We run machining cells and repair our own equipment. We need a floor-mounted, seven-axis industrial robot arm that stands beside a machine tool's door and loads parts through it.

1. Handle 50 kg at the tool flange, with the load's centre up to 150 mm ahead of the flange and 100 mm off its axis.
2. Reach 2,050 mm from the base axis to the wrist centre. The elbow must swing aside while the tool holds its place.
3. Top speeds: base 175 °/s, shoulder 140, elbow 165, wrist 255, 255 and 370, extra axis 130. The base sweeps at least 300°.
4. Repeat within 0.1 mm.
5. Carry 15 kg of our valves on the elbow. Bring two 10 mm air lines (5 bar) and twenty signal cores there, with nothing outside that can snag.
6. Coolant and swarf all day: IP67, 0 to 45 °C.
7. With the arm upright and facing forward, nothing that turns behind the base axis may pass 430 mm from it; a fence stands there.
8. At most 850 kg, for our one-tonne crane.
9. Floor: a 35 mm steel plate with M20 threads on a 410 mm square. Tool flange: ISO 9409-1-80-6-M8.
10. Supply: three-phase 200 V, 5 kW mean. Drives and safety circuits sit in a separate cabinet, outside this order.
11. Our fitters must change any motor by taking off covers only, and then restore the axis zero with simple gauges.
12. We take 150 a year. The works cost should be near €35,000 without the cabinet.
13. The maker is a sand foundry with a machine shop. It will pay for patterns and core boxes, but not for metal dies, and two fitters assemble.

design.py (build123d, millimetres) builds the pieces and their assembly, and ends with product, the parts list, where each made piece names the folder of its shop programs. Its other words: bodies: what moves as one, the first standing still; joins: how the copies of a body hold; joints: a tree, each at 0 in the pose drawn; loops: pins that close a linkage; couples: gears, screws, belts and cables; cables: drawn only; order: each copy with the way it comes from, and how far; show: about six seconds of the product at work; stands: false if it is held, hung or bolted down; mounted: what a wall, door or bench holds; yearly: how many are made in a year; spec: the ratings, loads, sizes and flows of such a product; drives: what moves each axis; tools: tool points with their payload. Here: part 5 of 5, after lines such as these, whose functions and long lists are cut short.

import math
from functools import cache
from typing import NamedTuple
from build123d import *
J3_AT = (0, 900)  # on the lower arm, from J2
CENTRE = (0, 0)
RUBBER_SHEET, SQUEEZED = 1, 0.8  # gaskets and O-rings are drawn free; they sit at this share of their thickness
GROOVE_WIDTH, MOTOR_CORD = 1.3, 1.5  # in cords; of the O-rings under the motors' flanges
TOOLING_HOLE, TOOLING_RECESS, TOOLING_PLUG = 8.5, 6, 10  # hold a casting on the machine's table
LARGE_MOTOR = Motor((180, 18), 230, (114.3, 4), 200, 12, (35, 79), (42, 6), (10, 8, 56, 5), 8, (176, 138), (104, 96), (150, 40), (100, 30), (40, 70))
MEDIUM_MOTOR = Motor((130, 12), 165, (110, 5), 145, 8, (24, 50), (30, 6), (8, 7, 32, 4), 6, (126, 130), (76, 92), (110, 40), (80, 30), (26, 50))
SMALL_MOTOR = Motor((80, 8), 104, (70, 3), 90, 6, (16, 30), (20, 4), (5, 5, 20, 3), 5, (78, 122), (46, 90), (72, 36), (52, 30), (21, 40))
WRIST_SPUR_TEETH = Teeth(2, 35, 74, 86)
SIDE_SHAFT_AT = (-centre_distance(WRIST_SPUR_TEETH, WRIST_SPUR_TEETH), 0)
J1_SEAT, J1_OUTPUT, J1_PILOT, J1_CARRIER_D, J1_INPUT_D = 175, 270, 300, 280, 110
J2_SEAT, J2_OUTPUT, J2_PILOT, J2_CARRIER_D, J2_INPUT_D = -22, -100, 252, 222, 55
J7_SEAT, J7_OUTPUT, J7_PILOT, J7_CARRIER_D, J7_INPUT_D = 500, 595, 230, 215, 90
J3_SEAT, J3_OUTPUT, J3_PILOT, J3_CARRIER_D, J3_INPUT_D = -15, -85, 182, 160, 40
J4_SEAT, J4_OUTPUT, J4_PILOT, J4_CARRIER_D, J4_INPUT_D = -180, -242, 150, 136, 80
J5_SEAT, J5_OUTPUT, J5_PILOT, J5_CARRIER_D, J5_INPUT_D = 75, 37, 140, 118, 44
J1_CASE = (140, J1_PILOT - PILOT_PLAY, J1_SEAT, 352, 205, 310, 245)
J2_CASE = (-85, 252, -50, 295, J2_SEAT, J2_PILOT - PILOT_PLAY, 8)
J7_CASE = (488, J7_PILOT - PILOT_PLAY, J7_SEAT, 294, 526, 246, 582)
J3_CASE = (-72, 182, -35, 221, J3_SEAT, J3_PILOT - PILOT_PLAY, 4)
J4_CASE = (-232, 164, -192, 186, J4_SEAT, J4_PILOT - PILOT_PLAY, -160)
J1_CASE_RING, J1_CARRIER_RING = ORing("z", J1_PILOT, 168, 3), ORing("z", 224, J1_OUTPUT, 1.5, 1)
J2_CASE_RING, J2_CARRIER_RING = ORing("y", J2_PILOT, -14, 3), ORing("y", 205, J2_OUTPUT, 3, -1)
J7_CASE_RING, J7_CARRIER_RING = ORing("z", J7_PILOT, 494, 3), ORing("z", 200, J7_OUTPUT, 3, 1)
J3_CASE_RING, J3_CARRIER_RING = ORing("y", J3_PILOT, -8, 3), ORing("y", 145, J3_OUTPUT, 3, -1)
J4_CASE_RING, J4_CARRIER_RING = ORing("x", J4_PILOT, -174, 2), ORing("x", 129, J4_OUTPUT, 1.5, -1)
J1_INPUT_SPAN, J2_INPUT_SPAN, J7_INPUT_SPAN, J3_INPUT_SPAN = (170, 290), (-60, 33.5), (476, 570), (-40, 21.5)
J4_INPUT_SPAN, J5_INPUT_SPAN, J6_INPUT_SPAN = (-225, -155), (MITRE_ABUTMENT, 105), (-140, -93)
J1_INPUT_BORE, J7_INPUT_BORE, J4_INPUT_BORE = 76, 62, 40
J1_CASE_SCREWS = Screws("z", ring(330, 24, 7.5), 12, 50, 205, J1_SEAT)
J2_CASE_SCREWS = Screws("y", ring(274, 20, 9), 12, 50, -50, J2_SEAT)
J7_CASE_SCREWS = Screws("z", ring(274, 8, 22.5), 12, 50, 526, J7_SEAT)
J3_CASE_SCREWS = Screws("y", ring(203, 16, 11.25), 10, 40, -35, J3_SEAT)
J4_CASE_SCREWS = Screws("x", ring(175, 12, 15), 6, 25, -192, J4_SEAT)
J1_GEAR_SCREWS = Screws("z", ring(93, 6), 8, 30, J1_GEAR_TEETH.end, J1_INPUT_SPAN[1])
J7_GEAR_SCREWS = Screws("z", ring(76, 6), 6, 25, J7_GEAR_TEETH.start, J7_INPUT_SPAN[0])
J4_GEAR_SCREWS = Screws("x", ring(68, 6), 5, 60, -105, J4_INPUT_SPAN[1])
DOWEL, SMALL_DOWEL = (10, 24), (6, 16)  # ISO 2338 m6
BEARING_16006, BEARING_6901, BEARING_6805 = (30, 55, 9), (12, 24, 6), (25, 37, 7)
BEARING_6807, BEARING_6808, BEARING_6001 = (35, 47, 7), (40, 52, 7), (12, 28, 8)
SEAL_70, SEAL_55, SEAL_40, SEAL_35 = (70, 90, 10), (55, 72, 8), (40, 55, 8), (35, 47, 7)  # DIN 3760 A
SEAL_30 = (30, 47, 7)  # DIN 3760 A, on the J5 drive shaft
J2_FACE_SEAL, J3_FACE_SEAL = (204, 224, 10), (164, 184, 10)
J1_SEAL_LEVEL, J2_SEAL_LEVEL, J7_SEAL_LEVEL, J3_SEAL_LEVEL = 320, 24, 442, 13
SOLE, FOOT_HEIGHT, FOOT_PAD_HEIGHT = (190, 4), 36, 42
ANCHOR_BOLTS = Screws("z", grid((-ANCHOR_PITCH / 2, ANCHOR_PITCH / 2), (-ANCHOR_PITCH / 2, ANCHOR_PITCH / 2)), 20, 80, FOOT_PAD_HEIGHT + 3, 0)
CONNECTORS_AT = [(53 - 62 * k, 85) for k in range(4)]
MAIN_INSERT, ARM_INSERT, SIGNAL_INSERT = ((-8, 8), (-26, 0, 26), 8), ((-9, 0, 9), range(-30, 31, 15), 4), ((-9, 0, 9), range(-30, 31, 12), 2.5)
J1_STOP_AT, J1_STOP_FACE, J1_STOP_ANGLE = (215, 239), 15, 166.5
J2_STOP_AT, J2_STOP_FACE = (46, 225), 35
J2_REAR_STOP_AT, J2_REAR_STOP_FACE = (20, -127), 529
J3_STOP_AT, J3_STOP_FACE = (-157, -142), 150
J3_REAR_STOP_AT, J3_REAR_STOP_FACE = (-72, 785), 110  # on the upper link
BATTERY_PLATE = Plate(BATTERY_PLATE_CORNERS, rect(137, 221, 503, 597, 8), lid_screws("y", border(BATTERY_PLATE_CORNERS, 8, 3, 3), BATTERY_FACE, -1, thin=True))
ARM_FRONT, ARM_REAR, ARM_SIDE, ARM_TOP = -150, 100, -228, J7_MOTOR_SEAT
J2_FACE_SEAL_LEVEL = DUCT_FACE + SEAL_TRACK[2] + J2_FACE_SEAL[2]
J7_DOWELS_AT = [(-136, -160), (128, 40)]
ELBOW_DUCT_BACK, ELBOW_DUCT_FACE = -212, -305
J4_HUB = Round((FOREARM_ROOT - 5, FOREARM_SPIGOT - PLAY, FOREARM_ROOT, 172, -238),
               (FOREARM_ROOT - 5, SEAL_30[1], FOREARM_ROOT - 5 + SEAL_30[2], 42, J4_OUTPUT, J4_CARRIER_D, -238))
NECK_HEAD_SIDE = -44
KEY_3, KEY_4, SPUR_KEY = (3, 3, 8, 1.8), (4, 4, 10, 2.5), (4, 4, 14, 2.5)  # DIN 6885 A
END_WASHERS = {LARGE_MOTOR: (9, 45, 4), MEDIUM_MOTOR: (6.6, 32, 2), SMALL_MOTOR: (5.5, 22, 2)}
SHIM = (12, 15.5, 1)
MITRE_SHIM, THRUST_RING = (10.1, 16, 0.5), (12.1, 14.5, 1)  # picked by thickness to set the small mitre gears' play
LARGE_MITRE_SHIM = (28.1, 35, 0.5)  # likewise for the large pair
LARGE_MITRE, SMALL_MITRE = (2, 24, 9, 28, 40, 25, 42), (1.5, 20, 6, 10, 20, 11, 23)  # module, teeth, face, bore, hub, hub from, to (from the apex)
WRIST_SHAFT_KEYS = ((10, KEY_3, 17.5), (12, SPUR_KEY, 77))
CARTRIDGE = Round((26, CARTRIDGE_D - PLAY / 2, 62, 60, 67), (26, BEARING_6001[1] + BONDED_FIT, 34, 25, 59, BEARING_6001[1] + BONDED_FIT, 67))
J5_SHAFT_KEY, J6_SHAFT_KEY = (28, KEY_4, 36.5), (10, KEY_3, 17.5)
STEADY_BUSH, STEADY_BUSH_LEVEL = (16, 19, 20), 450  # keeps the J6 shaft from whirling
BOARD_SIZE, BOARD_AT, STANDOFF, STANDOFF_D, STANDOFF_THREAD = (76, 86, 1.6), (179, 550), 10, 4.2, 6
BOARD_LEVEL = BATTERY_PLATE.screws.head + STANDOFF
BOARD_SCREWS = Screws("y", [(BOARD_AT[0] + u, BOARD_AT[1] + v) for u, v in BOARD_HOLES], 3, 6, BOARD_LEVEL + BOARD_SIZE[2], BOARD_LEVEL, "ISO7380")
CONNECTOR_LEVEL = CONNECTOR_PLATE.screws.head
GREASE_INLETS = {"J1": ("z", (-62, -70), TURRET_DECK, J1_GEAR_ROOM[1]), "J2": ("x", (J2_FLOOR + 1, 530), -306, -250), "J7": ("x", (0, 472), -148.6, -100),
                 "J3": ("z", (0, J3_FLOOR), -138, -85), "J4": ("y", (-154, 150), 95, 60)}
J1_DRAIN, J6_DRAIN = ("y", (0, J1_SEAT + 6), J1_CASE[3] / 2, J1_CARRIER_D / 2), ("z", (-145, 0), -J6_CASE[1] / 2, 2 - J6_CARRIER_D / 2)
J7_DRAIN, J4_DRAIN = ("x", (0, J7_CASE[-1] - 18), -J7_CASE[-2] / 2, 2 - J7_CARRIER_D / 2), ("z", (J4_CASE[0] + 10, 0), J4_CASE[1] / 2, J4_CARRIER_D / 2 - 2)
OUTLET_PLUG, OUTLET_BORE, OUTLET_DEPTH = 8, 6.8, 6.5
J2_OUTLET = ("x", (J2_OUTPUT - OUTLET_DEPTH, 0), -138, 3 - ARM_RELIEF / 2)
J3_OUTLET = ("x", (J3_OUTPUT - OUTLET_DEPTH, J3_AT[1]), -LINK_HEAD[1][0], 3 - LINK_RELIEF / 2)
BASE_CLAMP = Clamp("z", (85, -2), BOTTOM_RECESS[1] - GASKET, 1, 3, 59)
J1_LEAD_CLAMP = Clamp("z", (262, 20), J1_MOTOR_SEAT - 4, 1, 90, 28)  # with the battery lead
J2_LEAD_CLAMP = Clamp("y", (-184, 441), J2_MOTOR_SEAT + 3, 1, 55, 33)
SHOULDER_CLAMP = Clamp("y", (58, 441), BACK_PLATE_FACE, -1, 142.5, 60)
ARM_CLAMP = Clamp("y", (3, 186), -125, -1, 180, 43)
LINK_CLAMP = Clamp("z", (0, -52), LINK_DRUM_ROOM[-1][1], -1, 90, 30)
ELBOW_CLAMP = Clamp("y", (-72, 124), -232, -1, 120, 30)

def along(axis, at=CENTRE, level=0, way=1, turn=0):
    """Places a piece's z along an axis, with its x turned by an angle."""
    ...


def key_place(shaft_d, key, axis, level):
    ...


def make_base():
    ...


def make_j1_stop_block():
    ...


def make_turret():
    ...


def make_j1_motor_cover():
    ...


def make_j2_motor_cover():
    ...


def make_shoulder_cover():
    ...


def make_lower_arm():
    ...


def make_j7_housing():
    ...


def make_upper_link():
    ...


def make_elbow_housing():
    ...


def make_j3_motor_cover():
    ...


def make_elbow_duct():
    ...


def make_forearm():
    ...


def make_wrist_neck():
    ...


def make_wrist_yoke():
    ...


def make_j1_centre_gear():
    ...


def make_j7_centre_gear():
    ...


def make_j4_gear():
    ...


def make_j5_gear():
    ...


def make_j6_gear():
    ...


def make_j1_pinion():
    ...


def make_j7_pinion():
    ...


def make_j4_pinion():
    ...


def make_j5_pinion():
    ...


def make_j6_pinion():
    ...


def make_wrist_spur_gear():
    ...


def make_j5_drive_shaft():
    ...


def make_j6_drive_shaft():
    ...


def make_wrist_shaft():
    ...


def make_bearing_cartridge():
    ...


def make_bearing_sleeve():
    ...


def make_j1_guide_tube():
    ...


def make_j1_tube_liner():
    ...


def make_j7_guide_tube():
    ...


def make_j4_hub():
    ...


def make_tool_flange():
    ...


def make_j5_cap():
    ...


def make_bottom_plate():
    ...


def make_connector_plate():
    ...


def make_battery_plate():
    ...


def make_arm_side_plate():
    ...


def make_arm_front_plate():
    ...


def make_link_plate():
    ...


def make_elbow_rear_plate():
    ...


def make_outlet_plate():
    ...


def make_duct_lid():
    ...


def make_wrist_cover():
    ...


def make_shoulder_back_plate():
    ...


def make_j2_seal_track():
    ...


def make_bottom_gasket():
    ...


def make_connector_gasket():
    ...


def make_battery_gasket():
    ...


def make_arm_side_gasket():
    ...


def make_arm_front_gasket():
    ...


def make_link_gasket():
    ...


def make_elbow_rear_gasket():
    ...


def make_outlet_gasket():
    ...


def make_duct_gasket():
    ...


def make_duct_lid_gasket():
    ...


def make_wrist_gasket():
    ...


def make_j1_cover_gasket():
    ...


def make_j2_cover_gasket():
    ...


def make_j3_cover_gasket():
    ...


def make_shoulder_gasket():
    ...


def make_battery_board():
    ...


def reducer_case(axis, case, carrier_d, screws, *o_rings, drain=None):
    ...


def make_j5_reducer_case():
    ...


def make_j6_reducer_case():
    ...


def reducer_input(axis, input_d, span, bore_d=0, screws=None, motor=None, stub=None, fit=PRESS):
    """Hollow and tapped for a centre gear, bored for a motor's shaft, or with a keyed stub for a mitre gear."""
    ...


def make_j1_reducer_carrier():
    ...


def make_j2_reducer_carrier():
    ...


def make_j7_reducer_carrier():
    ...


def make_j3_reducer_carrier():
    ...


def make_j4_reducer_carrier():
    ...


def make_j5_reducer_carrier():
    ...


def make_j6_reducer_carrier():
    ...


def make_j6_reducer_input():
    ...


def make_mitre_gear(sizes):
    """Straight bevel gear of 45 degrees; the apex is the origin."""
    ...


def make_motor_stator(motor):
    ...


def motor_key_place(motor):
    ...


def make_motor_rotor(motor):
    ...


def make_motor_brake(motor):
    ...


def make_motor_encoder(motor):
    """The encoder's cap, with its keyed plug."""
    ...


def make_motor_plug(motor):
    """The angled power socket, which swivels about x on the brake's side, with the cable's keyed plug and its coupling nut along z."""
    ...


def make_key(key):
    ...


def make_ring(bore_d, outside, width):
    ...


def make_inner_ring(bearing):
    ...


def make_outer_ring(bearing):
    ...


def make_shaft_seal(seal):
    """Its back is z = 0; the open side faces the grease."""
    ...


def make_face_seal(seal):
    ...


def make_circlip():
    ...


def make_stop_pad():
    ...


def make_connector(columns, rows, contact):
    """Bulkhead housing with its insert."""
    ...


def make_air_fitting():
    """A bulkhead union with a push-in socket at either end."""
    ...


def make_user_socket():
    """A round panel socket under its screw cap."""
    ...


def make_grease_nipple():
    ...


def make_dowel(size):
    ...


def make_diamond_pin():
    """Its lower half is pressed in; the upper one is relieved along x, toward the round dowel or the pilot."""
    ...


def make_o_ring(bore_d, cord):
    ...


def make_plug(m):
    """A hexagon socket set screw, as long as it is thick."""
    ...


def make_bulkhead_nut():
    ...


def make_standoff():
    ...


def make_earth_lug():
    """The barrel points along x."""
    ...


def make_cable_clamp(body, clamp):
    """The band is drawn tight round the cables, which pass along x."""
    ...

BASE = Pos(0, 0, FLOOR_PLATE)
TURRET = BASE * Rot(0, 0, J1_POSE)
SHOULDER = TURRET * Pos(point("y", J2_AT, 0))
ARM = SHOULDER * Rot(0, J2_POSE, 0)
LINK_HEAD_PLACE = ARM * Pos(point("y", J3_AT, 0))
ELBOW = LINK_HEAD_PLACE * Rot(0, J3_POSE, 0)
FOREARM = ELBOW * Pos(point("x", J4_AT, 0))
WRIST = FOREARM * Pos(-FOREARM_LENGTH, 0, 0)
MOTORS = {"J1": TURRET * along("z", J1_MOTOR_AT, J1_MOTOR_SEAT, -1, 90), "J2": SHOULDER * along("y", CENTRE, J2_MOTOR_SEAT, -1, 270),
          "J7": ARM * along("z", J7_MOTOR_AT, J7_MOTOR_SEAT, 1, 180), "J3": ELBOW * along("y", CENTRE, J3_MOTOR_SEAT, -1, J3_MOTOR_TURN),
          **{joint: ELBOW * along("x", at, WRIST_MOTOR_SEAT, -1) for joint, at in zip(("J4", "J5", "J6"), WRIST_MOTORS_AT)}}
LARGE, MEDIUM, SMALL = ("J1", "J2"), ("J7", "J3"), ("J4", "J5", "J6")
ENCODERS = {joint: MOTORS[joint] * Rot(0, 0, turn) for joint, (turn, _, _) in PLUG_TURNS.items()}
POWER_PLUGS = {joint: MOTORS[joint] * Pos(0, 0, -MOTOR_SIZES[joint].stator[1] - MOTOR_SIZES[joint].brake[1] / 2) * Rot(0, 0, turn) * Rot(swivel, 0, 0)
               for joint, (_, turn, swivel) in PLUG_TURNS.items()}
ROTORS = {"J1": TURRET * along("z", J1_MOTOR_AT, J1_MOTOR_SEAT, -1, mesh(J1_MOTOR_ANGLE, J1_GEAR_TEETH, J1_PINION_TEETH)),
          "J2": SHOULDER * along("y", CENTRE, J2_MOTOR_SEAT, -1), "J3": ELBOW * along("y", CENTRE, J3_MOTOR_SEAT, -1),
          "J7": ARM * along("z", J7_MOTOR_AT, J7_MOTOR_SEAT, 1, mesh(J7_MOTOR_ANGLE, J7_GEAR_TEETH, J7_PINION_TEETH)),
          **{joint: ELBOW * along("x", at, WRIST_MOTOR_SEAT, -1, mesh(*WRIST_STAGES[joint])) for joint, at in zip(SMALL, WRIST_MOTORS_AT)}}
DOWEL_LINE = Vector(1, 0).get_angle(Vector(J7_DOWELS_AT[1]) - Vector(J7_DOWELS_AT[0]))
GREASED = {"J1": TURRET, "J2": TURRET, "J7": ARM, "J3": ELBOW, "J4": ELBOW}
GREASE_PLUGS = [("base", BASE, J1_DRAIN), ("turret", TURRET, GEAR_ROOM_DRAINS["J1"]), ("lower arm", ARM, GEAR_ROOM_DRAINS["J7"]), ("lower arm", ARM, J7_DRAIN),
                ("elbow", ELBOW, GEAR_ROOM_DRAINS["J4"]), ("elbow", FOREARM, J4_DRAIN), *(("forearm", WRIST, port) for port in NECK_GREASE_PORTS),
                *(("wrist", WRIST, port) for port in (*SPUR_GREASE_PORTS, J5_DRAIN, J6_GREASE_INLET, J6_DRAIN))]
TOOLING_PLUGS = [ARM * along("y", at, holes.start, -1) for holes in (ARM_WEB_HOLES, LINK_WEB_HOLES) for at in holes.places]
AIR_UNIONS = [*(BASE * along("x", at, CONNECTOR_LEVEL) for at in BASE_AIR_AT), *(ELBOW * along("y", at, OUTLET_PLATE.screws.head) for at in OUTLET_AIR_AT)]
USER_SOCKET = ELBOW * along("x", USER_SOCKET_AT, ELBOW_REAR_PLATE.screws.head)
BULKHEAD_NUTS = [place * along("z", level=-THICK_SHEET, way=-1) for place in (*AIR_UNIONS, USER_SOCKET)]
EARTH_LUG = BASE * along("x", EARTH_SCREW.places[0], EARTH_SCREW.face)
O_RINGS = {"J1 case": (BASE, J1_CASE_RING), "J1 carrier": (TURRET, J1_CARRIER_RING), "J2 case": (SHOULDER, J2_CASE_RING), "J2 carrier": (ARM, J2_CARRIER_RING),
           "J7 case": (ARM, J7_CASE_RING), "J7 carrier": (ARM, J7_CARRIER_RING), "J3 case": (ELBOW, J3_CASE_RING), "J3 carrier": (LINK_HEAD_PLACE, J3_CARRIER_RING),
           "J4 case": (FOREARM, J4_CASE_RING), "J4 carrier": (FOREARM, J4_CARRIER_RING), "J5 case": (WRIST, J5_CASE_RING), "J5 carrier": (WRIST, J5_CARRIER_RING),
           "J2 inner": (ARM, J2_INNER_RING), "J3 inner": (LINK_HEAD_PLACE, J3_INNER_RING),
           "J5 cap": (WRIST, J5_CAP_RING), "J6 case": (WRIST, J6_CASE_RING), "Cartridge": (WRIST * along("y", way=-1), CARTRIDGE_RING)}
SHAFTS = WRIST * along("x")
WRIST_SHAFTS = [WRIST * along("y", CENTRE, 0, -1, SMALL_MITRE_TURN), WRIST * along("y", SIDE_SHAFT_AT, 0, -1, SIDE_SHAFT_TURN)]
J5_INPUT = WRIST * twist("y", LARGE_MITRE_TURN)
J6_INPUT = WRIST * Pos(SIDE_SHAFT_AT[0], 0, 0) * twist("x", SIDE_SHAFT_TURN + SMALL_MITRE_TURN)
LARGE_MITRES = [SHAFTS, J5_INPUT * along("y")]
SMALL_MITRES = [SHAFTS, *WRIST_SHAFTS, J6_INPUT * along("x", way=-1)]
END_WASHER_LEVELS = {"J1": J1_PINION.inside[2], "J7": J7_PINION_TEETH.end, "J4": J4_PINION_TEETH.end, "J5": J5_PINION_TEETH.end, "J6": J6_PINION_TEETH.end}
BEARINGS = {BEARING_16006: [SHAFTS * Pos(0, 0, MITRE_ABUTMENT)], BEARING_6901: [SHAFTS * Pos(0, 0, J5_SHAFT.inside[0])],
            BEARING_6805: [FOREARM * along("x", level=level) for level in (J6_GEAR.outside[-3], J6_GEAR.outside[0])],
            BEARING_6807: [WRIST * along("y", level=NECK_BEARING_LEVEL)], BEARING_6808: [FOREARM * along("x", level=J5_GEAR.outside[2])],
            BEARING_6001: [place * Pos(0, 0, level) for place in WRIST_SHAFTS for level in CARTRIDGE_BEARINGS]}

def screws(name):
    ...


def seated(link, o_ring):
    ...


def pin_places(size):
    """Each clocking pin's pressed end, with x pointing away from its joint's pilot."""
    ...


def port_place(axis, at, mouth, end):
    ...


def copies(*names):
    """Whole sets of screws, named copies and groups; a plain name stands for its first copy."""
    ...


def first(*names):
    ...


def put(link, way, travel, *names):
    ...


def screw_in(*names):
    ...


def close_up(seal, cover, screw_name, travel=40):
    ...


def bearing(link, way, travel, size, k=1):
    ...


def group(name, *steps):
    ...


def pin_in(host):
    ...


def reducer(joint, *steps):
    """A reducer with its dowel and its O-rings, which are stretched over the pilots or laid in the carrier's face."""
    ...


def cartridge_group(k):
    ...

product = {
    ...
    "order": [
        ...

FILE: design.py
        reducer("J7", put(ARM, "+z", 180, "J7 guide tube"), *screw_in("J7 tube screw, thread lock"), put(ARM, "+z", 40, "@upper link"),
              *screw_in("J7 carrier screw", "Link blanking screw"), put(ARM, "-z", 70, "J7 centre gear"), *screw_in("J7 gear screw, thread lock")),
        group("roll joint", first("J7 housing"), put(ARM, "+z", 70, "Shaft seal 55-2"), put(ARM, "-x", 15, "Grease nipple-3"), put(ARM, "+z", 90, "@J7 reducer"),
              *screw_in(*copies("J7 case screw")), put(ARM, "-z", 80, "@J7 motor"), *screw_in("J7 motor screw")),
        put(ARM, "+z", 230, "@roll joint"), *screw_in(*copies("J7 housing screw"), "J7 flange screw"),
        # elbow
        reducer("J3"), reducer("J4", put(ELBOW, "+x", 20, "J4 gear"), *screw_in("J4 gear screw, thread lock")),
        group("J6 gear", first("J6 gear"), bearing(ELBOW, "+x", 20, 6805), bearing(ELBOW, "-x", 20, 6805, 2)),
        group("J5 gear", first("J5 gear"), bearing(ELBOW, "-x", 30, 6808)),
        group("elbow", first("Elbow housing"), put(ELBOW, "-x", 140, "@J6 gear"), put(ELBOW, "-x", 120, "@J5 gear"),
              put(ELBOW, "-x", 100, "@J4 reducer"), *screw_in("J4 case screw"),
              put(ELBOW, "+y", 170, "Shaft seal 40"), put(ELBOW, "-y", 130, "@J3 reducer"), *screw_in("J3 case screw"),
              put(ELBOW, "+y", 210, "@J3 motor"), *screw_in("J3 motor screw"), put(ELBOW, "-z", 20, "Stop buffer-5", "Grease nipple-4"), *screw_in("J3 pad screw"),
              put(ELBOW, "+y", 15, "Grease nipple-5")),
        put(ELBOW, "+y", 150, "@elbow"), *screw_in("J3 carrier screw"), put(ELBOW, "-y", 20, "J3 face seal"),
        put(ELBOW, "-x", 20, "J4 hub"), put(ELBOW, "-x", 20, "Shaft seal 30"), *screw_in("J4 carrier screw"), *pin_in("J4 hub"),
        put(ELBOW, "-x", 20, "Forearm"), *screw_in("Forearm screw"), *pin_in("Forearm"),
        # wrist
        group("J6 shaft", first("J6 drive shaft"), bearing(WRIST, "-x", 30, 6901), put(WRIST, "-x", 20, "Thrust ring"),
              put(WRIST, "+y", 10, "Key 3x8-1"), put(WRIST, "-x", 20, "Small mitre gear-1")),
        group("shafts", first("J5 drive shaft"), bearing(WRIST, "-x", 40, 16006), put(WRIST, "-x", 30, "Large mitre shim-1"), put(WRIST, "+y", 10, "Key 4x10-1"),
              put(WRIST, "+x", 460, "Steady bush"), put(WRIST, "-x", 30, "Large mitre gear-1"), put(WRIST, "-x", 930, "@J6 shaft")),
        reducer("J5", put(WRIST, "-y", 30, "Large mitre shim-2"), put(J5_INPUT, "+x", 4, "Key 4x10-2"), put(WRIST, "-y", 30, "Large mitre gear-2")),
        reducer("J6", put(J6_INPUT, "+y", 10, "Key 3x8-4"), put(WRIST, "+x", 20, "Small mitre gear-4")),
        cartridge_group(1), cartridge_group(2), group("tool flange", first("Tool flange"), *pin_in("Tool flange")),
        group("wrist", first("Wrist neck"), bearing(WRIST, "-y", 20, 6807), put(WRIST, "-y", 20, "Shaft seal 35"),
              put(WRIST, "+x", 170, "@shafts"), put(WRIST, "+x", 890, "Bearing sleeve"), *screw_in("Sleeve screw, thread lock"),
              put(WRIST, "-x", 160, "Wrist yoke"), *pin_in("Wrist neck"),
              put(WRIST, "+y", 70, "@J5 reducer"), *screw_in("J5 carrier screw, thread lock"), put(WRIST, "+y", 30, "J5 cap"),
              *screw_in("J5 case screw"), put(WRIST, "-y", 90, "@cartridge 1"), put(WRIST, "-y", 90, "@cartridge 2"), *screw_in("Cartridge screw, thread lock"),
              put(WRIST, "-y", 30, "Wrist spur gear-1"), put(WRIST, "-y", 30, "Wrist spur gear-2"), put(WRIST, "-y", 10, "Circlip-1", "Circlip-2"),
              *close_up("Wrist gasket", "Wrist cover", "Wrist cover screw"), put(WRIST, "-x", 50, "@J6 reducer"), *screw_in("J6 case screw"),
              put(WRIST, "-x", 20, "@tool flange"), *screw_in("Tool flange screw")),
        put(WRIST, "-x", 790, "@wrist"), *screw_in(*copies("Wrist screw")),
        # the three gears idle while the splines enter; their braked motors come after
        *(put(ELBOW, "+x", 280, f"@{joint} motor") for joint in SMALL), *screw_in("Wrist motor screw"),
        # harness and covers
        group("connectors", first("Connector plate"), put(BASE, "+x", 30, "Connector-1", "Connector-2", "Arm power connector", "Signal connector", "Air fitting-1", "Air fitting-2"),
              put(BASE, "-x", 25, "Bulkhead nut-1", "Bulkhead nut-2"), *screw_in("Connector screw")),
        group("battery", first("Battery plate"), put(TURRET, "-y", 20, *(f"Standoff-{k}" for k in (1, 2, 3, 4))), put(TURRET, "+y", 20, "Battery board"), *screw_in("Board screw")),
        group("outlet", first("Outlet plate"), put(ELBOW, "+y", 30, "Air fitting-3", "Air fitting-4"), put(ELBOW, "-y", 25, "Bulkhead nut-3", "Bulkhead nut-4")),
        group("rear plate", first("Elbow rear plate"), put(ELBOW, "+x", 20, "User socket"), put(ELBOW, "-x", 15, "Bulkhead nut-5")),
        group("back plate", first("Shoulder back plate"), put(TURRET, "+y", 10, "J2 seal track")),
        put(BASE, "+x", 80, "Earth lug"), *screw_in("Earth screw"),
        *(put(link * port_place(*port), "+z", 30, f"Grease plug-{k + 1}") for k, (_, link, port) in enumerate(GREASE_PLUGS)),
        put(ARM, "-x", 30, "Outlet plug-1", "Outlet plug-2"),
        *close_up("Connector gasket", "@connectors", "Connector plate screw"), *close_up("Battery gasket", "@battery", "Battery plate screw"),
        put(BASE, "+z", 20, "J1 cover gasket"), put(BASE, "+z", 20, "J1 motor cover"), *screw_in(*copies("J1 cover screw"), "Test port screw"),
        *close_up("J2 cover gasket", "J2 motor cover", "J2 cover screw", 90),
        *close_up("Arm side gasket", "Arm side plate", "Side plate screw"), *close_up("Arm front gasket", "Arm front plate", "Front plate screw"),
        put(TURRET, "-y", 20, "@back plate"), *screw_in("Back plate screw, thread lock"), put(TURRET, "-y", 10, "Shoulder cable clamp"),
        *close_up("Shoulder gasket", "Shoulder cover", "Shoulder cover screw"), *screw_in("Bracket blanking screw"),
        *close_up("Link gasket", "Link plate", "Link plate screw"), *close_up("Duct gasket", "Elbow duct", "Duct screw"), *screw_in("Inner duct screw"),
        put(ELBOW, "-y", 90, "Elbow cable clamp"),
        *close_up("Duct lid gasket", "Duct lid", "Duct lid screw"), *close_up("Outlet gasket", "@outlet", "Outlet plate screw"),
        *close_up("J3 cover gasket", "J3 motor cover", "J3 cover screw", 80), *close_up("Elbow rear gasket", "@rear plate", "Rear plate screw"),
        *screw_in("Elbow test port screw", "Elbow blanking screw"),
    ],
    "show": [{"move": dict(zip(("J1", "J2", "J7", "J3", "J4", "J5", "J6"), angles)), "seconds": seconds} for angles, seconds in (
        ((-50, -62, 0, 22, 0, -53, 45), 1.4), ((-20, -20, 0, 12, 0, -85, 15), 1), ((70, -55, -75, 15, 95, 60, -90), 1.6),
        ((35, -30, 60, 45, -70, -70, 40), 1.5), ((0, 0, 0, 0, 0, 0, 0), 1.2))],
    "stands": False,
    "mounted": copies("Base", "Anchor bolt"),
    "spec": {"grams": 745000, "volts": 200, "watts": 5000, "ip": 67, "celsius": [0, 45], "mates": [["Tool flange-1", "PCD 80"], ["Base-1", "holes 410"]]},
}

if __name__ == "__main__":
    assembly = Compound(children=[
        BASE * make_base(),  # Base-1
        *[BASE * Pos(*at, FOOT_PAD_HEIGHT) * make_ring(21, 37, 3) for at in ANCHOR_BOLTS.places],  # Anchor washer
        BASE * make_bottom_gasket(),  # Bottom gasket-1
        BASE * make_bottom_plate(),  # Bottom plate-1
        BASE * make_connector_gasket(),  # Connector gasket-1
        BASE * make_connector_plate(),  # Connector plate-1
        *[BASE * along("x", at, CONNECTOR_LEVEL) * make_connector(*MAIN_INSERT) for at in CONNECTORS_AT[:2]],  # Connector
        BASE * along("x", CONNECTORS_AT[2], CONNECTOR_LEVEL) * make_connector(*ARM_INSERT),  # Arm power connector-1
        BASE * along("x", CONNECTORS_AT[3], CONNECTOR_LEVEL) * make_connector(*SIGNAL_INSERT),  # Signal connector-1
        *[place * make_air_fitting() for place in AIR_UNIONS],  # Air fitting
        BASE * make_j1_stop_block(),  # J1 stop block-1
        *[BASE * along("y", J1_STOP_AT, way * J1_STOP_FACE, way) * make_stop_pad() for way in (1, -1)],  # Stop buffer
        BASE * reducer_case("z", J1_CASE, J1_CARRIER_D, J1_CASE_SCREWS, J1_CASE_RING, drain=J1_DRAIN),  # J1 reducer case-1
        TURRET * make_j1_reducer_carrier(),  # J1 reducer carrier-1
        TURRET * reducer_input("z", J1_INPUT_D, J1_INPUT_SPAN, J1_INPUT_BORE, J1_GEAR_SCREWS),  # J1 reducer input-1
        TURRET * make_j1_centre_gear(),  # J1 centre gear-1
        TURRET * make_j1_guide_tube(),  # J1 guide tube-1
        TURRET * make_j1_tube_liner(),  # J1 tube liner-1
        TURRET * along("z", level=J1_SEAL_LEVEL + SEAL_70[2], way=-1) * make_shaft_seal(SEAL_70),  # Shaft seal 70-1
        TURRET * make_turret(),  # Turret-1
        *[MOTORS[j] * make_motor_stator(LARGE_MOTOR) for j in LARGE],  # Large motor stator
        *[ROTORS[j] * make_motor_rotor(LARGE_MOTOR) for j in LARGE],  # Large motor rotor
        *[MOTORS[j] * make_motor_brake(LARGE_MOTOR) for j in LARGE],  # Large motor brake
        *[ENCODERS[j] * make_motor_encoder(LARGE_MOTOR) for j in LARGE],  # Large motor encoder
        *[POWER_PLUGS[j] * make_motor_plug(LARGE_MOTOR) for j in LARGE],  # Large motor plug
        *[MOTORS[j] * Pos(0, 0, SQUEEZED * MOTOR_CORD / 2) * make_o_ring(LARGE_MOTOR.pilot[0], MOTOR_CORD) for j in LARGE],  # Large motor O-ring
        *[ROTORS[j] * motor_key_place(LARGE_MOTOR) * make_key(LARGE_MOTOR.key) for j in LARGE],  # Large key
        ROTORS["J1"] * make_j1_pinion(),  # J1 pinion-1
        ROTORS["J1"] * Pos(0, 0, END_WASHER_LEVELS["J1"]) * make_ring(*END_WASHERS[LARGE_MOTOR]),  # Large end washer-1
        TURRET * make_j1_cover_gasket(),  # J1 cover gasket-1
        TURRET * make_j1_motor_cover(),  # J1 motor cover-1
        TURRET * make_j2_cover_gasket(),  # J2 cover gasket-1
        TURRET * make_j2_motor_cover(),  # J2 motor cover-1
        TURRET * make_battery_gasket(),  # Battery gasket-1
        TURRET * make_battery_plate(),  # Battery plate-1
        *[TURRET * along("y", at, BATTERY_PLATE.screws.head) * make_standoff() for at in BOARD_SCREWS.places],  # Standoff
        TURRET * along("y", BOARD_AT, BOARD_LEVEL, turn=180) * make_battery_board(),  # Battery board-1
        TURRET * make_shoulder_back_plate(),  # Shoulder back plate-1
        SHOULDER * make_j2_seal_track(),  # J2 seal track-1
        TURRET * make_shoulder_gasket(),  # Shoulder gasket-1
        TURRET * make_shoulder_cover(),  # Shoulder cover-1
        SHOULDER * reducer_case("y", J2_CASE, J2_CARRIER_D, J2_CASE_SCREWS, J2_CASE_RING),  # J2 reducer case-1
        ARM * make_j2_reducer_carrier(),  # J2 reducer carrier-1
        SHOULDER * reducer_input("y", J2_INPUT_D, J2_INPUT_SPAN, motor=LARGE_MOTOR),  # J2 reducer input-1
        SHOULDER * along("y", level=J2_SEAL_LEVEL + SEAL_55[2], way=-1) * make_shaft_seal(SEAL_55),  # Shaft seal 55-1
        ARM * make_lower_arm(),  # Lower arm-1
        ARM * along("y", CENTRE, J2_FACE_SEAL_LEVEL, -1) * make_face_seal(J2_FACE_SEAL),  # J2 face seal-1
        TURRET * along("z", J2_REAR_STOP_AT, J2_REAR_STOP_FACE, 1, 90) * make_stop_pad(),  # Stop buffer-3
        ARM * along("x", J2_STOP_AT, -J2_STOP_FACE, -1) * make_stop_pad(),  # Stop buffer-4
        ARM * make_arm_side_gasket(),  # Arm side gasket-1
        ARM * make_arm_side_plate(),  # Arm side plate-1
        ARM * make_arm_front_gasket(),  # Arm front gasket-1
        ARM * make_arm_front_plate(),  # Arm front plate-1
        ARM * along("z", J7_DOWELS_AT[0], ARM_TOP - DOWEL[1] / 2) * make_dowel(DOWEL),  # Dowel-1
        *[place * make_dowel(SMALL_DOWEL) for place in pin_places(SMALL_DOWEL)],  # Small dowel
        *[place * make_diamond_pin() for place in (ARM * along("z", J7_DOWELS_AT[1], ARM_TOP - DOWEL[1] / 2, turn=DOWEL_LINE), *pin_places(DOWEL))],  # Diamond pin
        BASE * along(*BASE_CLAMP[:5]) * make_cable_clamp("base", BASE_CLAMP),  # Base cable clamp-1
        TURRET * along(*J1_LEAD_CLAMP[:5]) * make_cable_clamp("turret", J1_LEAD_CLAMP),  # J1 motor cable clamp-1
        TURRET * along(*J2_LEAD_CLAMP[:5]) * make_cable_clamp("turret", J2_LEAD_CLAMP),  # J2 motor cable clamp-1
        TURRET * along(*SHOULDER_CLAMP[:5]) * make_cable_clamp("turret", SHOULDER_CLAMP),  # Shoulder cable clamp-1
        ARM * along(*ARM_CLAMP[:5]) * make_cable_clamp("lower arm", ARM_CLAMP),  # Arm cable clamp-1
        ARM * along(*LINK_CLAMP[:5]) * make_cable_clamp("upper link", LINK_CLAMP),  # Link cable clamp-1
        ELBOW * along(*ELBOW_CLAMP[:5]) * make_cable_clamp("elbow", ELBOW_CLAMP),  # Elbow cable clamp-1
        ARM * make_j7_housing(),  # J7 housing-1
        ARM * Pos(0, 0, J7_SEAL_LEVEL) * make_shaft_seal(SEAL_55),  # Shaft seal 55-2
        ARM * reducer_case("z", J7_CASE, J7_CARRIER_D, J7_CASE_SCREWS, J7_CASE_RING, drain=J7_DRAIN),  # J7 reducer case-1
        ARM * make_j7_reducer_carrier(),  # J7 reducer carrier-1
        ARM * reducer_input("z", J7_INPUT_D, J7_INPUT_SPAN, J7_INPUT_BORE, J7_GEAR_SCREWS),  # J7 reducer input-1
        ARM * make_j7_centre_gear(),  # J7 centre gear-1
        ARM * make_j7_guide_tube(),  # J7 guide tube-1
        *[MOTORS[j] * make_motor_stator(MEDIUM_MOTOR) for j in MEDIUM],  # Medium motor stator
        *[ROTORS[j] * make_motor_rotor(MEDIUM_MOTOR) for j in MEDIUM],  # Medium motor rotor
        *[MOTORS[j] * make_motor_brake(MEDIUM_MOTOR) for j in MEDIUM],  # Medium motor brake
        *[ENCODERS[j] * make_motor_encoder(MEDIUM_MOTOR) for j in MEDIUM],  # Medium motor encoder
        *[POWER_PLUGS[j] * make_motor_plug(MEDIUM_MOTOR) for j in MEDIUM],  # Medium motor plug
        *[MOTORS[j] * Pos(0, 0, SQUEEZED * MOTOR_CORD / 2) * make_o_ring(MEDIUM_MOTOR.pilot[0], MOTOR_CORD) for j in MEDIUM],  # Medium motor O-ring
        *[ROTORS[j] * motor_key_place(MEDIUM_MOTOR) * make_key(MEDIUM_MOTOR.key) for j in MEDIUM],  # Medium key
        ROTORS["J7"] * make_j7_pinion(),  # J7 pinion-1
        ROTORS["J7"] * Pos(0, 0, END_WASHER_LEVELS["J7"]) * make_ring(*END_WASHERS[MEDIUM_MOTOR]),  # Medium end washer-1
        ARM * make_upper_link(),  # Upper link-1
        ARM * make_link_gasket(),  # Link gasket-1
        ARM * make_link_plate(),  # Link plate-1
        ARM * along("y", J3_AT, ELBOW_DUCT_BACK + J3_FACE_SEAL[2], -1) * make_face_seal(J3_FACE_SEAL),  # J3 face seal-1
        ELBOW * reducer_case("y", J3_CASE, J3_CARRIER_D, J3_CASE_SCREWS, J3_CASE_RING),  # J3 reducer case-1
        LINK_HEAD_PLACE * make_j3_reducer_carrier(),  # J3 reducer carrier-1
        ELBOW * reducer_input("y", J3_INPUT_D, J3_INPUT_SPAN, motor=MEDIUM_MOTOR),  # J3 reducer input-1
        ELBOW * along("y", level=J3_SEAL_LEVEL + SEAL_40[2], way=-1) * make_shaft_seal(SEAL_40),  # Shaft seal 40-1
        ELBOW * make_elbow_housing(),  # Elbow housing-1
        ELBOW * along("z", J3_STOP_AT, J3_STOP_FACE, -1, 90) * make_stop_pad(),  # Stop buffer-5
        ARM * along("x", J3_REAR_STOP_AT, J3_REAR_STOP_FACE, 1, 90) * make_stop_pad(),  # Stop buffer-6
        ELBOW * make_j3_cover_gasket(),  # J3 cover gasket-1
        ELBOW * make_j3_motor_cover(),  # J3 motor cover-1
        ELBOW * make_elbow_rear_gasket(),  # Elbow rear gasket-1
        ELBOW * make_elbow_rear_plate(),  # Elbow rear plate-1
        ELBOW * make_outlet_gasket(),  # Outlet gasket-1
        ELBOW * make_outlet_plate(),  # Outlet plate-1
        USER_SOCKET * make_user_socket(),  # User socket-1
        ELBOW * make_duct_gasket(),  # Duct gasket-1
        ELBOW * make_elbow_duct(),  # Elbow duct-1
        ELBOW * make_duct_lid_gasket(),  # Duct lid gasket-1
        ELBOW * make_duct_lid(),  # Duct lid-1
        *[link * port_place(*GREASE_INLETS[j]) * make_grease_nipple() for j, link in GREASED.items()],  # Grease nipple
        *[link * port_place(*port) * make_plug(6) for _, link, port in GREASE_PLUGS],  # Grease plug
        *[ARM * port_place(*port) * make_plug(OUTLET_PLUG) for port in (J2_OUTLET, J3_OUTLET)],  # Outlet plug
        *[place * make_plug(TOOLING_PLUG) for place in TOOLING_PLUGS],  # Tooling plug
        *[MOTORS[j] * make_motor_stator(SMALL_MOTOR) for j in SMALL],  # Small motor stator
        *[ROTORS[j] * make_motor_rotor(SMALL_MOTOR) for j in SMALL],  # Small motor rotor
        *[MOTORS[j] * make_motor_brake(SMALL_MOTOR) for j in SMALL],  # Small motor brake
        *[ENCODERS[j] * make_motor_encoder(SMALL_MOTOR) for j in SMALL],  # Small motor encoder
        *[POWER_PLUGS[j] * make_motor_plug(SMALL_MOTOR) for j in SMALL],  # Small motor plug
        *[MOTORS[j] * Pos(0, 0, SQUEEZED * MOTOR_CORD / 2) * make_o_ring(SMALL_MOTOR.pilot[0], MOTOR_CORD) for j in SMALL],  # Small motor O-ring
        *[ROTORS[j] * motor_key_place(SMALL_MOTOR) * make_key(SMALL_MOTOR.key) for j in SMALL],  # Small key
        *[ROTORS[j] * Pos(0, 0, END_WASHER_LEVELS[j]) * make_ring(*END_WASHERS[SMALL_MOTOR]) for j in SMALL],  # Small end washer
        ROTORS["J4"] * make_j4_pinion(),  # J4 pinion-1
        ROTORS["J5"] * make_j5_pinion(),  # J5 pinion-1
        ROTORS["J6"] * make_j6_pinion(),  # J6 pinion-1
        FOREARM * make_j4_gear(),  # J4 gear-1
        FOREARM * make_j5_gear(),  # J5 gear-1
        FOREARM * make_j6_gear(),  # J6 gear-1
        FOREARM * reducer_case("x", J4_CASE, J4_CARRIER_D, J4_CASE_SCREWS, J4_CASE_RING, drain=J4_DRAIN),  # J4 reducer case-1
        FOREARM * make_j4_reducer_carrier(),  # J4 reducer carrier-1
        FOREARM * reducer_input("x", J4_INPUT_D, J4_INPUT_SPAN, J4_INPUT_BORE, J4_GEAR_SCREWS),  # J4 reducer input-1
        FOREARM * make_j4_hub(),  # J4 hub-1
        FOREARM * make_forearm(),  # Forearm-1
        SHAFTS * make_j5_drive_shaft(),  # J5 drive shaft-1
        SHAFTS * make_j6_drive_shaft(),  # J6 drive shaft-1
        SHAFTS * make_bearing_sleeve(),  # Bearing sleeve-1
        SHAFTS * Pos(0, 0, STEADY_BUSH_LEVEL) * make_ring(*STEADY_BUSH),  # Steady bush-1
        WRIST * make_wrist_neck(),  # Wrist neck-1
        WRIST * along("y", level=NECK_HEAD_SIDE) * make_shaft_seal(SEAL_35),  # Shaft seal 35-1
        WRIST * make_wrist_yoke(),  # Wrist yoke-1
        *[place * make_mitre_gear(LARGE_MITRE) for place in LARGE_MITRES],  # Large mitre gear
        *[place * Pos(0, 0, LARGE_MITRE[-1]) * make_ring(*LARGE_MITRE_SHIM) for place in LARGE_MITRES],  # Large mitre shim
        *[place * key_place(LARGE_MITRE[3], KEY_4, "z", J5_SHAFT_KEY[2]) * make_key(KEY_4) for place in LARGE_MITRES],  # Key 4x10
        *[place * make_mitre_gear(SMALL_MITRE) for place in SMALL_MITRES],  # Small mitre gear
        *[place * key_place(SMALL_MITRE[3], KEY_3, "z", J6_SHAFT_KEY[2]) * make_key(KEY_3) for place in SMALL_MITRES],  # Key 3x8
        WRIST * make_j5_reducer_case(),  # J5 reducer case-1
        WRIST * make_j5_reducer_carrier(),  # J5 reducer carrier-1
        J5_INPUT * reducer_input("y", J5_INPUT_D, J5_INPUT_SPAN, stub=(LARGE_MITRE, *J5_SHAFT_KEY[1:])),  # J5 reducer input-1
        WRIST * make_j5_cap(),  # J5 cap-1
        *[WRIST * along("y", at, 0, -1) * make_bearing_cartridge() for at in (CENTRE, SIDE_SHAFT_AT)],  # Bearing cartridge
        *[place * make_wrist_shaft() for place in WRIST_SHAFTS],  # Wrist shaft
        *[place * key_place(*WRIST_SHAFT_KEYS[1][:2], "z", WRIST_SHAFT_KEYS[1][2]) * make_key(SPUR_KEY) for place in WRIST_SHAFTS],  # Key 4x14
        *[place * Pos(0, 0, CARTRIDGE.outside[-1]) * make_ring(*SHIM) for place in WRIST_SHAFTS],  # Shim
        *[place * Pos(0, 0, SMALL_MITRE[-1]) * make_ring(*MITRE_SHIM) for place in WRIST_SHAFTS],  # Mitre shim
        *[place * make_wrist_spur_gear() for place in WRIST_SHAFTS],  # Wrist spur gear
        *[place * Pos(0, 0, WRIST_SPUR_TEETH.end) * make_circlip() for place in WRIST_SHAFTS],  # Circlip
        WRIST * make_wrist_gasket(),  # Wrist gasket-1
        WRIST * make_wrist_cover(),  # Wrist cover-1
        WRIST * make_j6_reducer_case(),  # J6 reducer case-1
        WRIST * make_j6_reducer_carrier(),  # J6 reducer carrier-1
        J6_INPUT * make_j6_reducer_input(),  # J6 reducer input-1
        WRIST * make_tool_flange(),  # Tool flange-1
        SHAFTS * Pos(0, 0, SMALL_MITRE[-1]) * make_ring(*THRUST_RING),  # Thrust ring-1
        FOREARM * along("x", level=J4_HUB.inside[0]) * make_shaft_seal(SEAL_30),  # Shaft seal 30-1
        EARTH_LUG * make_earth_lug(),  # Earth lug-1
        *[place * make_bulkhead_nut() for place in BULKHEAD_NUTS],  # Bulkhead nut
        seated(*O_RINGS["J1 case"]),  # J1 case O-ring-1
        seated(*O_RINGS["J1 carrier"]),  # J1 carrier O-ring-1
        seated(*O_RINGS["J2 case"]),  # J2 case O-ring-1
        seated(*O_RINGS["J2 carrier"]),  # J2 carrier O-ring-1
        seated(*O_RINGS["J2 inner"]),  # J2 inner O-ring-1
        seated(*O_RINGS["J7 case"]),  # J7 case O-ring-1
        seated(*O_RINGS["J7 carrier"]),  # J7 carrier O-ring-1
        seated(*O_RINGS["J3 case"]),  # J3 case O-ring-1
        seated(*O_RINGS["J3 carrier"]),  # J3 carrier O-ring-1
        seated(*O_RINGS["J3 inner"]),  # J3 inner O-ring-1
        seated(*O_RINGS["J4 case"]),  # J4 case O-ring-1
        seated(*O_RINGS["J4 carrier"]),  # J4 carrier O-ring-1
        seated(*O_RINGS["J5 case"]),  # J5 case O-ring-1
        seated(*O_RINGS["J5 carrier"]),  # J5 carrier O-ring-1
        seated(*O_RINGS["J5 cap"]),  # J5 cap O-ring-1
        seated(*O_RINGS["J6 case"]),  # J6 case O-ring-1
        seated(*O_RINGS["Cartridge"]),  # Cartridge O-ring-1
        *[place * make_inner_ring(BEARING_16006) for place in BEARINGS[BEARING_16006]],  # Bearing 16006 inner ring
        *[place * make_outer_ring(BEARING_16006) for place in BEARINGS[BEARING_16006]],  # Bearing 16006 outer ring
        *[place * make_inner_ring(BEARING_6901) for place in BEARINGS[BEARING_6901]],  # Bearing 6901 inner ring
        *[place * make_outer_ring(BEARING_6901) for place in BEARINGS[BEARING_6901]],  # Bearing 6901 outer ring
        *[place * make_inner_ring(BEARING_6805) for place in BEARINGS[BEARING_6805]],  # Bearing 6805 inner ring
        *[place * make_outer_ring(BEARING_6805) for place in BEARINGS[BEARING_6805]],  # Bearing 6805 outer ring
        *[place * make_inner_ring(BEARING_6807) for place in BEARINGS[BEARING_6807]],  # Bearing 6807 inner ring
        *[place * make_outer_ring(BEARING_6807) for place in BEARINGS[BEARING_6807]],  # Bearing 6807 outer ring
        *[place * make_inner_ring(BEARING_6808) for place in BEARINGS[BEARING_6808]],  # Bearing 6808 inner ring
        *[place * make_outer_ring(BEARING_6808) for place in BEARINGS[BEARING_6808]],  # Bearing 6808 outer ring
        *[place * make_inner_ring(BEARING_6001) for place in BEARINGS[BEARING_6001]],  # Bearing 6001 inner ring
        *[place * make_outer_ring(BEARING_6001) for place in BEARINGS[BEARING_6001]],  # Bearing 6001 outer ring
        *screws("Anchor bolt"),  # Anchor bolt
        *screws("Earth screw"),  # Earth screw
        *screws("Stop block screw"),  # Stop block screw
        *screws("Bracket blanking screw"),  # Bracket blanking screw
        *screws("J3 rear pad screw"),  # J3 rear pad screw
        *screws("Bottom plate screw"),  # Bottom plate screw
        *screws("Connector plate screw"),  # Connector plate screw
        *screws("Connector screw"),  # Connector screw
        *screws("J1 left pad screw"),  # J1 left pad screw
        *screws("J1 right pad screw"),  # J1 right pad screw
        *screws("J1 case screw"),  # J1 case screw
        *screws("J1 carrier screw"),  # J1 carrier screw
        *screws("Turret screw"),  # Turret screw
        *screws("J1 gear screw, thread lock"),  # J1 gear screw, thread lock
        *screws("J1 tube screw, thread lock"),  # J1 tube screw, thread lock
        *screws("J1 motor screw"),  # J1 motor screw
        *screws("J1 cover screw"),  # J1 cover screw
        *screws("Test port screw"),  # Test port screw
        *screws("Elbow test port screw"),  # Elbow test port screw
        *screws("Elbow blanking screw"),  # Elbow blanking screw
        *screws("J2 case screw"),  # J2 case screw
        *screws("J2 motor screw"),  # J2 motor screw
        *screws("J2 cover screw"),  # J2 cover screw
        *screws("Back plate screw, thread lock"),  # Back plate screw, thread lock
        *screws("Shoulder cover screw"),  # Shoulder cover screw
        *screws("Battery plate screw"),  # Battery plate screw
        *screws("Board screw"),  # Board screw
        *screws("Turret blanking screw"),  # Turret blanking screw
        *screws("J2 carrier screw"),  # J2 carrier screw
        *screws("Side plate screw"),  # Side plate screw
        *screws("Front plate screw"),  # Front plate screw
        *screws("J2 rear pad screw"),  # J2 rear pad screw
        *screws("J2 front pad screw"),  # J2 front pad screw
        *screws("Arm blanking screw"),  # Arm blanking screw
        *screws("J7 housing screw"),  # J7 housing screw
        *screws("J7 flange screw"),  # J7 flange screw
        *screws("J7 case screw"),  # J7 case screw
        *screws("J7 motor screw"),  # J7 motor screw
        *screws("J7 gear screw, thread lock"),  # J7 gear screw, thread lock
        *screws("J7 carrier screw"),  # J7 carrier screw
        *screws("J7 tube screw, thread lock"),  # J7 tube screw, thread lock
        *screws("Link plate screw"),  # Link plate screw
        *screws("Link blanking screw"),  # Link blanking screw
        *screws("J3 carrier screw"),  # J3 carrier screw
        *screws("J3 case screw"),  # J3 case screw
        *screws("J3 motor screw"),  # J3 motor screw
        *screws("J3 cover screw"),  # J3 cover screw
        *screws("J3 pad screw"),  # J3 pad screw
        *screws("Wrist motor screw"),  # Wrist motor screw
        *screws("Rear plate screw"),  # Rear plate screw
        *screws("Outlet plate screw"),  # Outlet plate screw
        *screws("Duct screw"),  # Duct screw
        *screws("Inner duct screw"),  # Inner duct screw
        *screws("Sleeve screw, thread lock"),  # Sleeve screw, thread lock
        *screws("Duct lid screw"),  # Duct lid screw
        *screws("J4 case screw"),  # J4 case screw
        *screws("J4 gear screw, thread lock"),  # J4 gear screw, thread lock
        *screws("J4 carrier screw"),  # J4 carrier screw
        *screws("Forearm screw"),  # Forearm screw
        *screws("Wrist screw"),  # Wrist screw
        *screws("J5 carrier screw, thread lock"),  # J5 carrier screw, thread lock
        *screws("J5 case screw"),  # J5 case screw
        *screws("Cartridge screw, thread lock"),  # Cartridge screw, thread lock
        *screws("Wrist cover screw"),  # Wrist cover screw
        *screws("J6 case screw"),  # J6 case screw
        *screws("Tool flange screw"),  # Tool flange screw
        *screws("J1 pinion screw, thread lock"),  # J1 pinion screw, thread lock
        *screws("J7 pinion screw, thread lock"),  # J7 pinion screw, thread lock
        *screws("J4 pinion screw, thread lock"),  # J4 pinion screw, thread lock
        *screws("J5 pinion screw, thread lock"),  # J5 pinion screw, thread lock
        *screws("J6 pinion screw, thread lock"),  # J6 pinion screw, thread lock
    ])
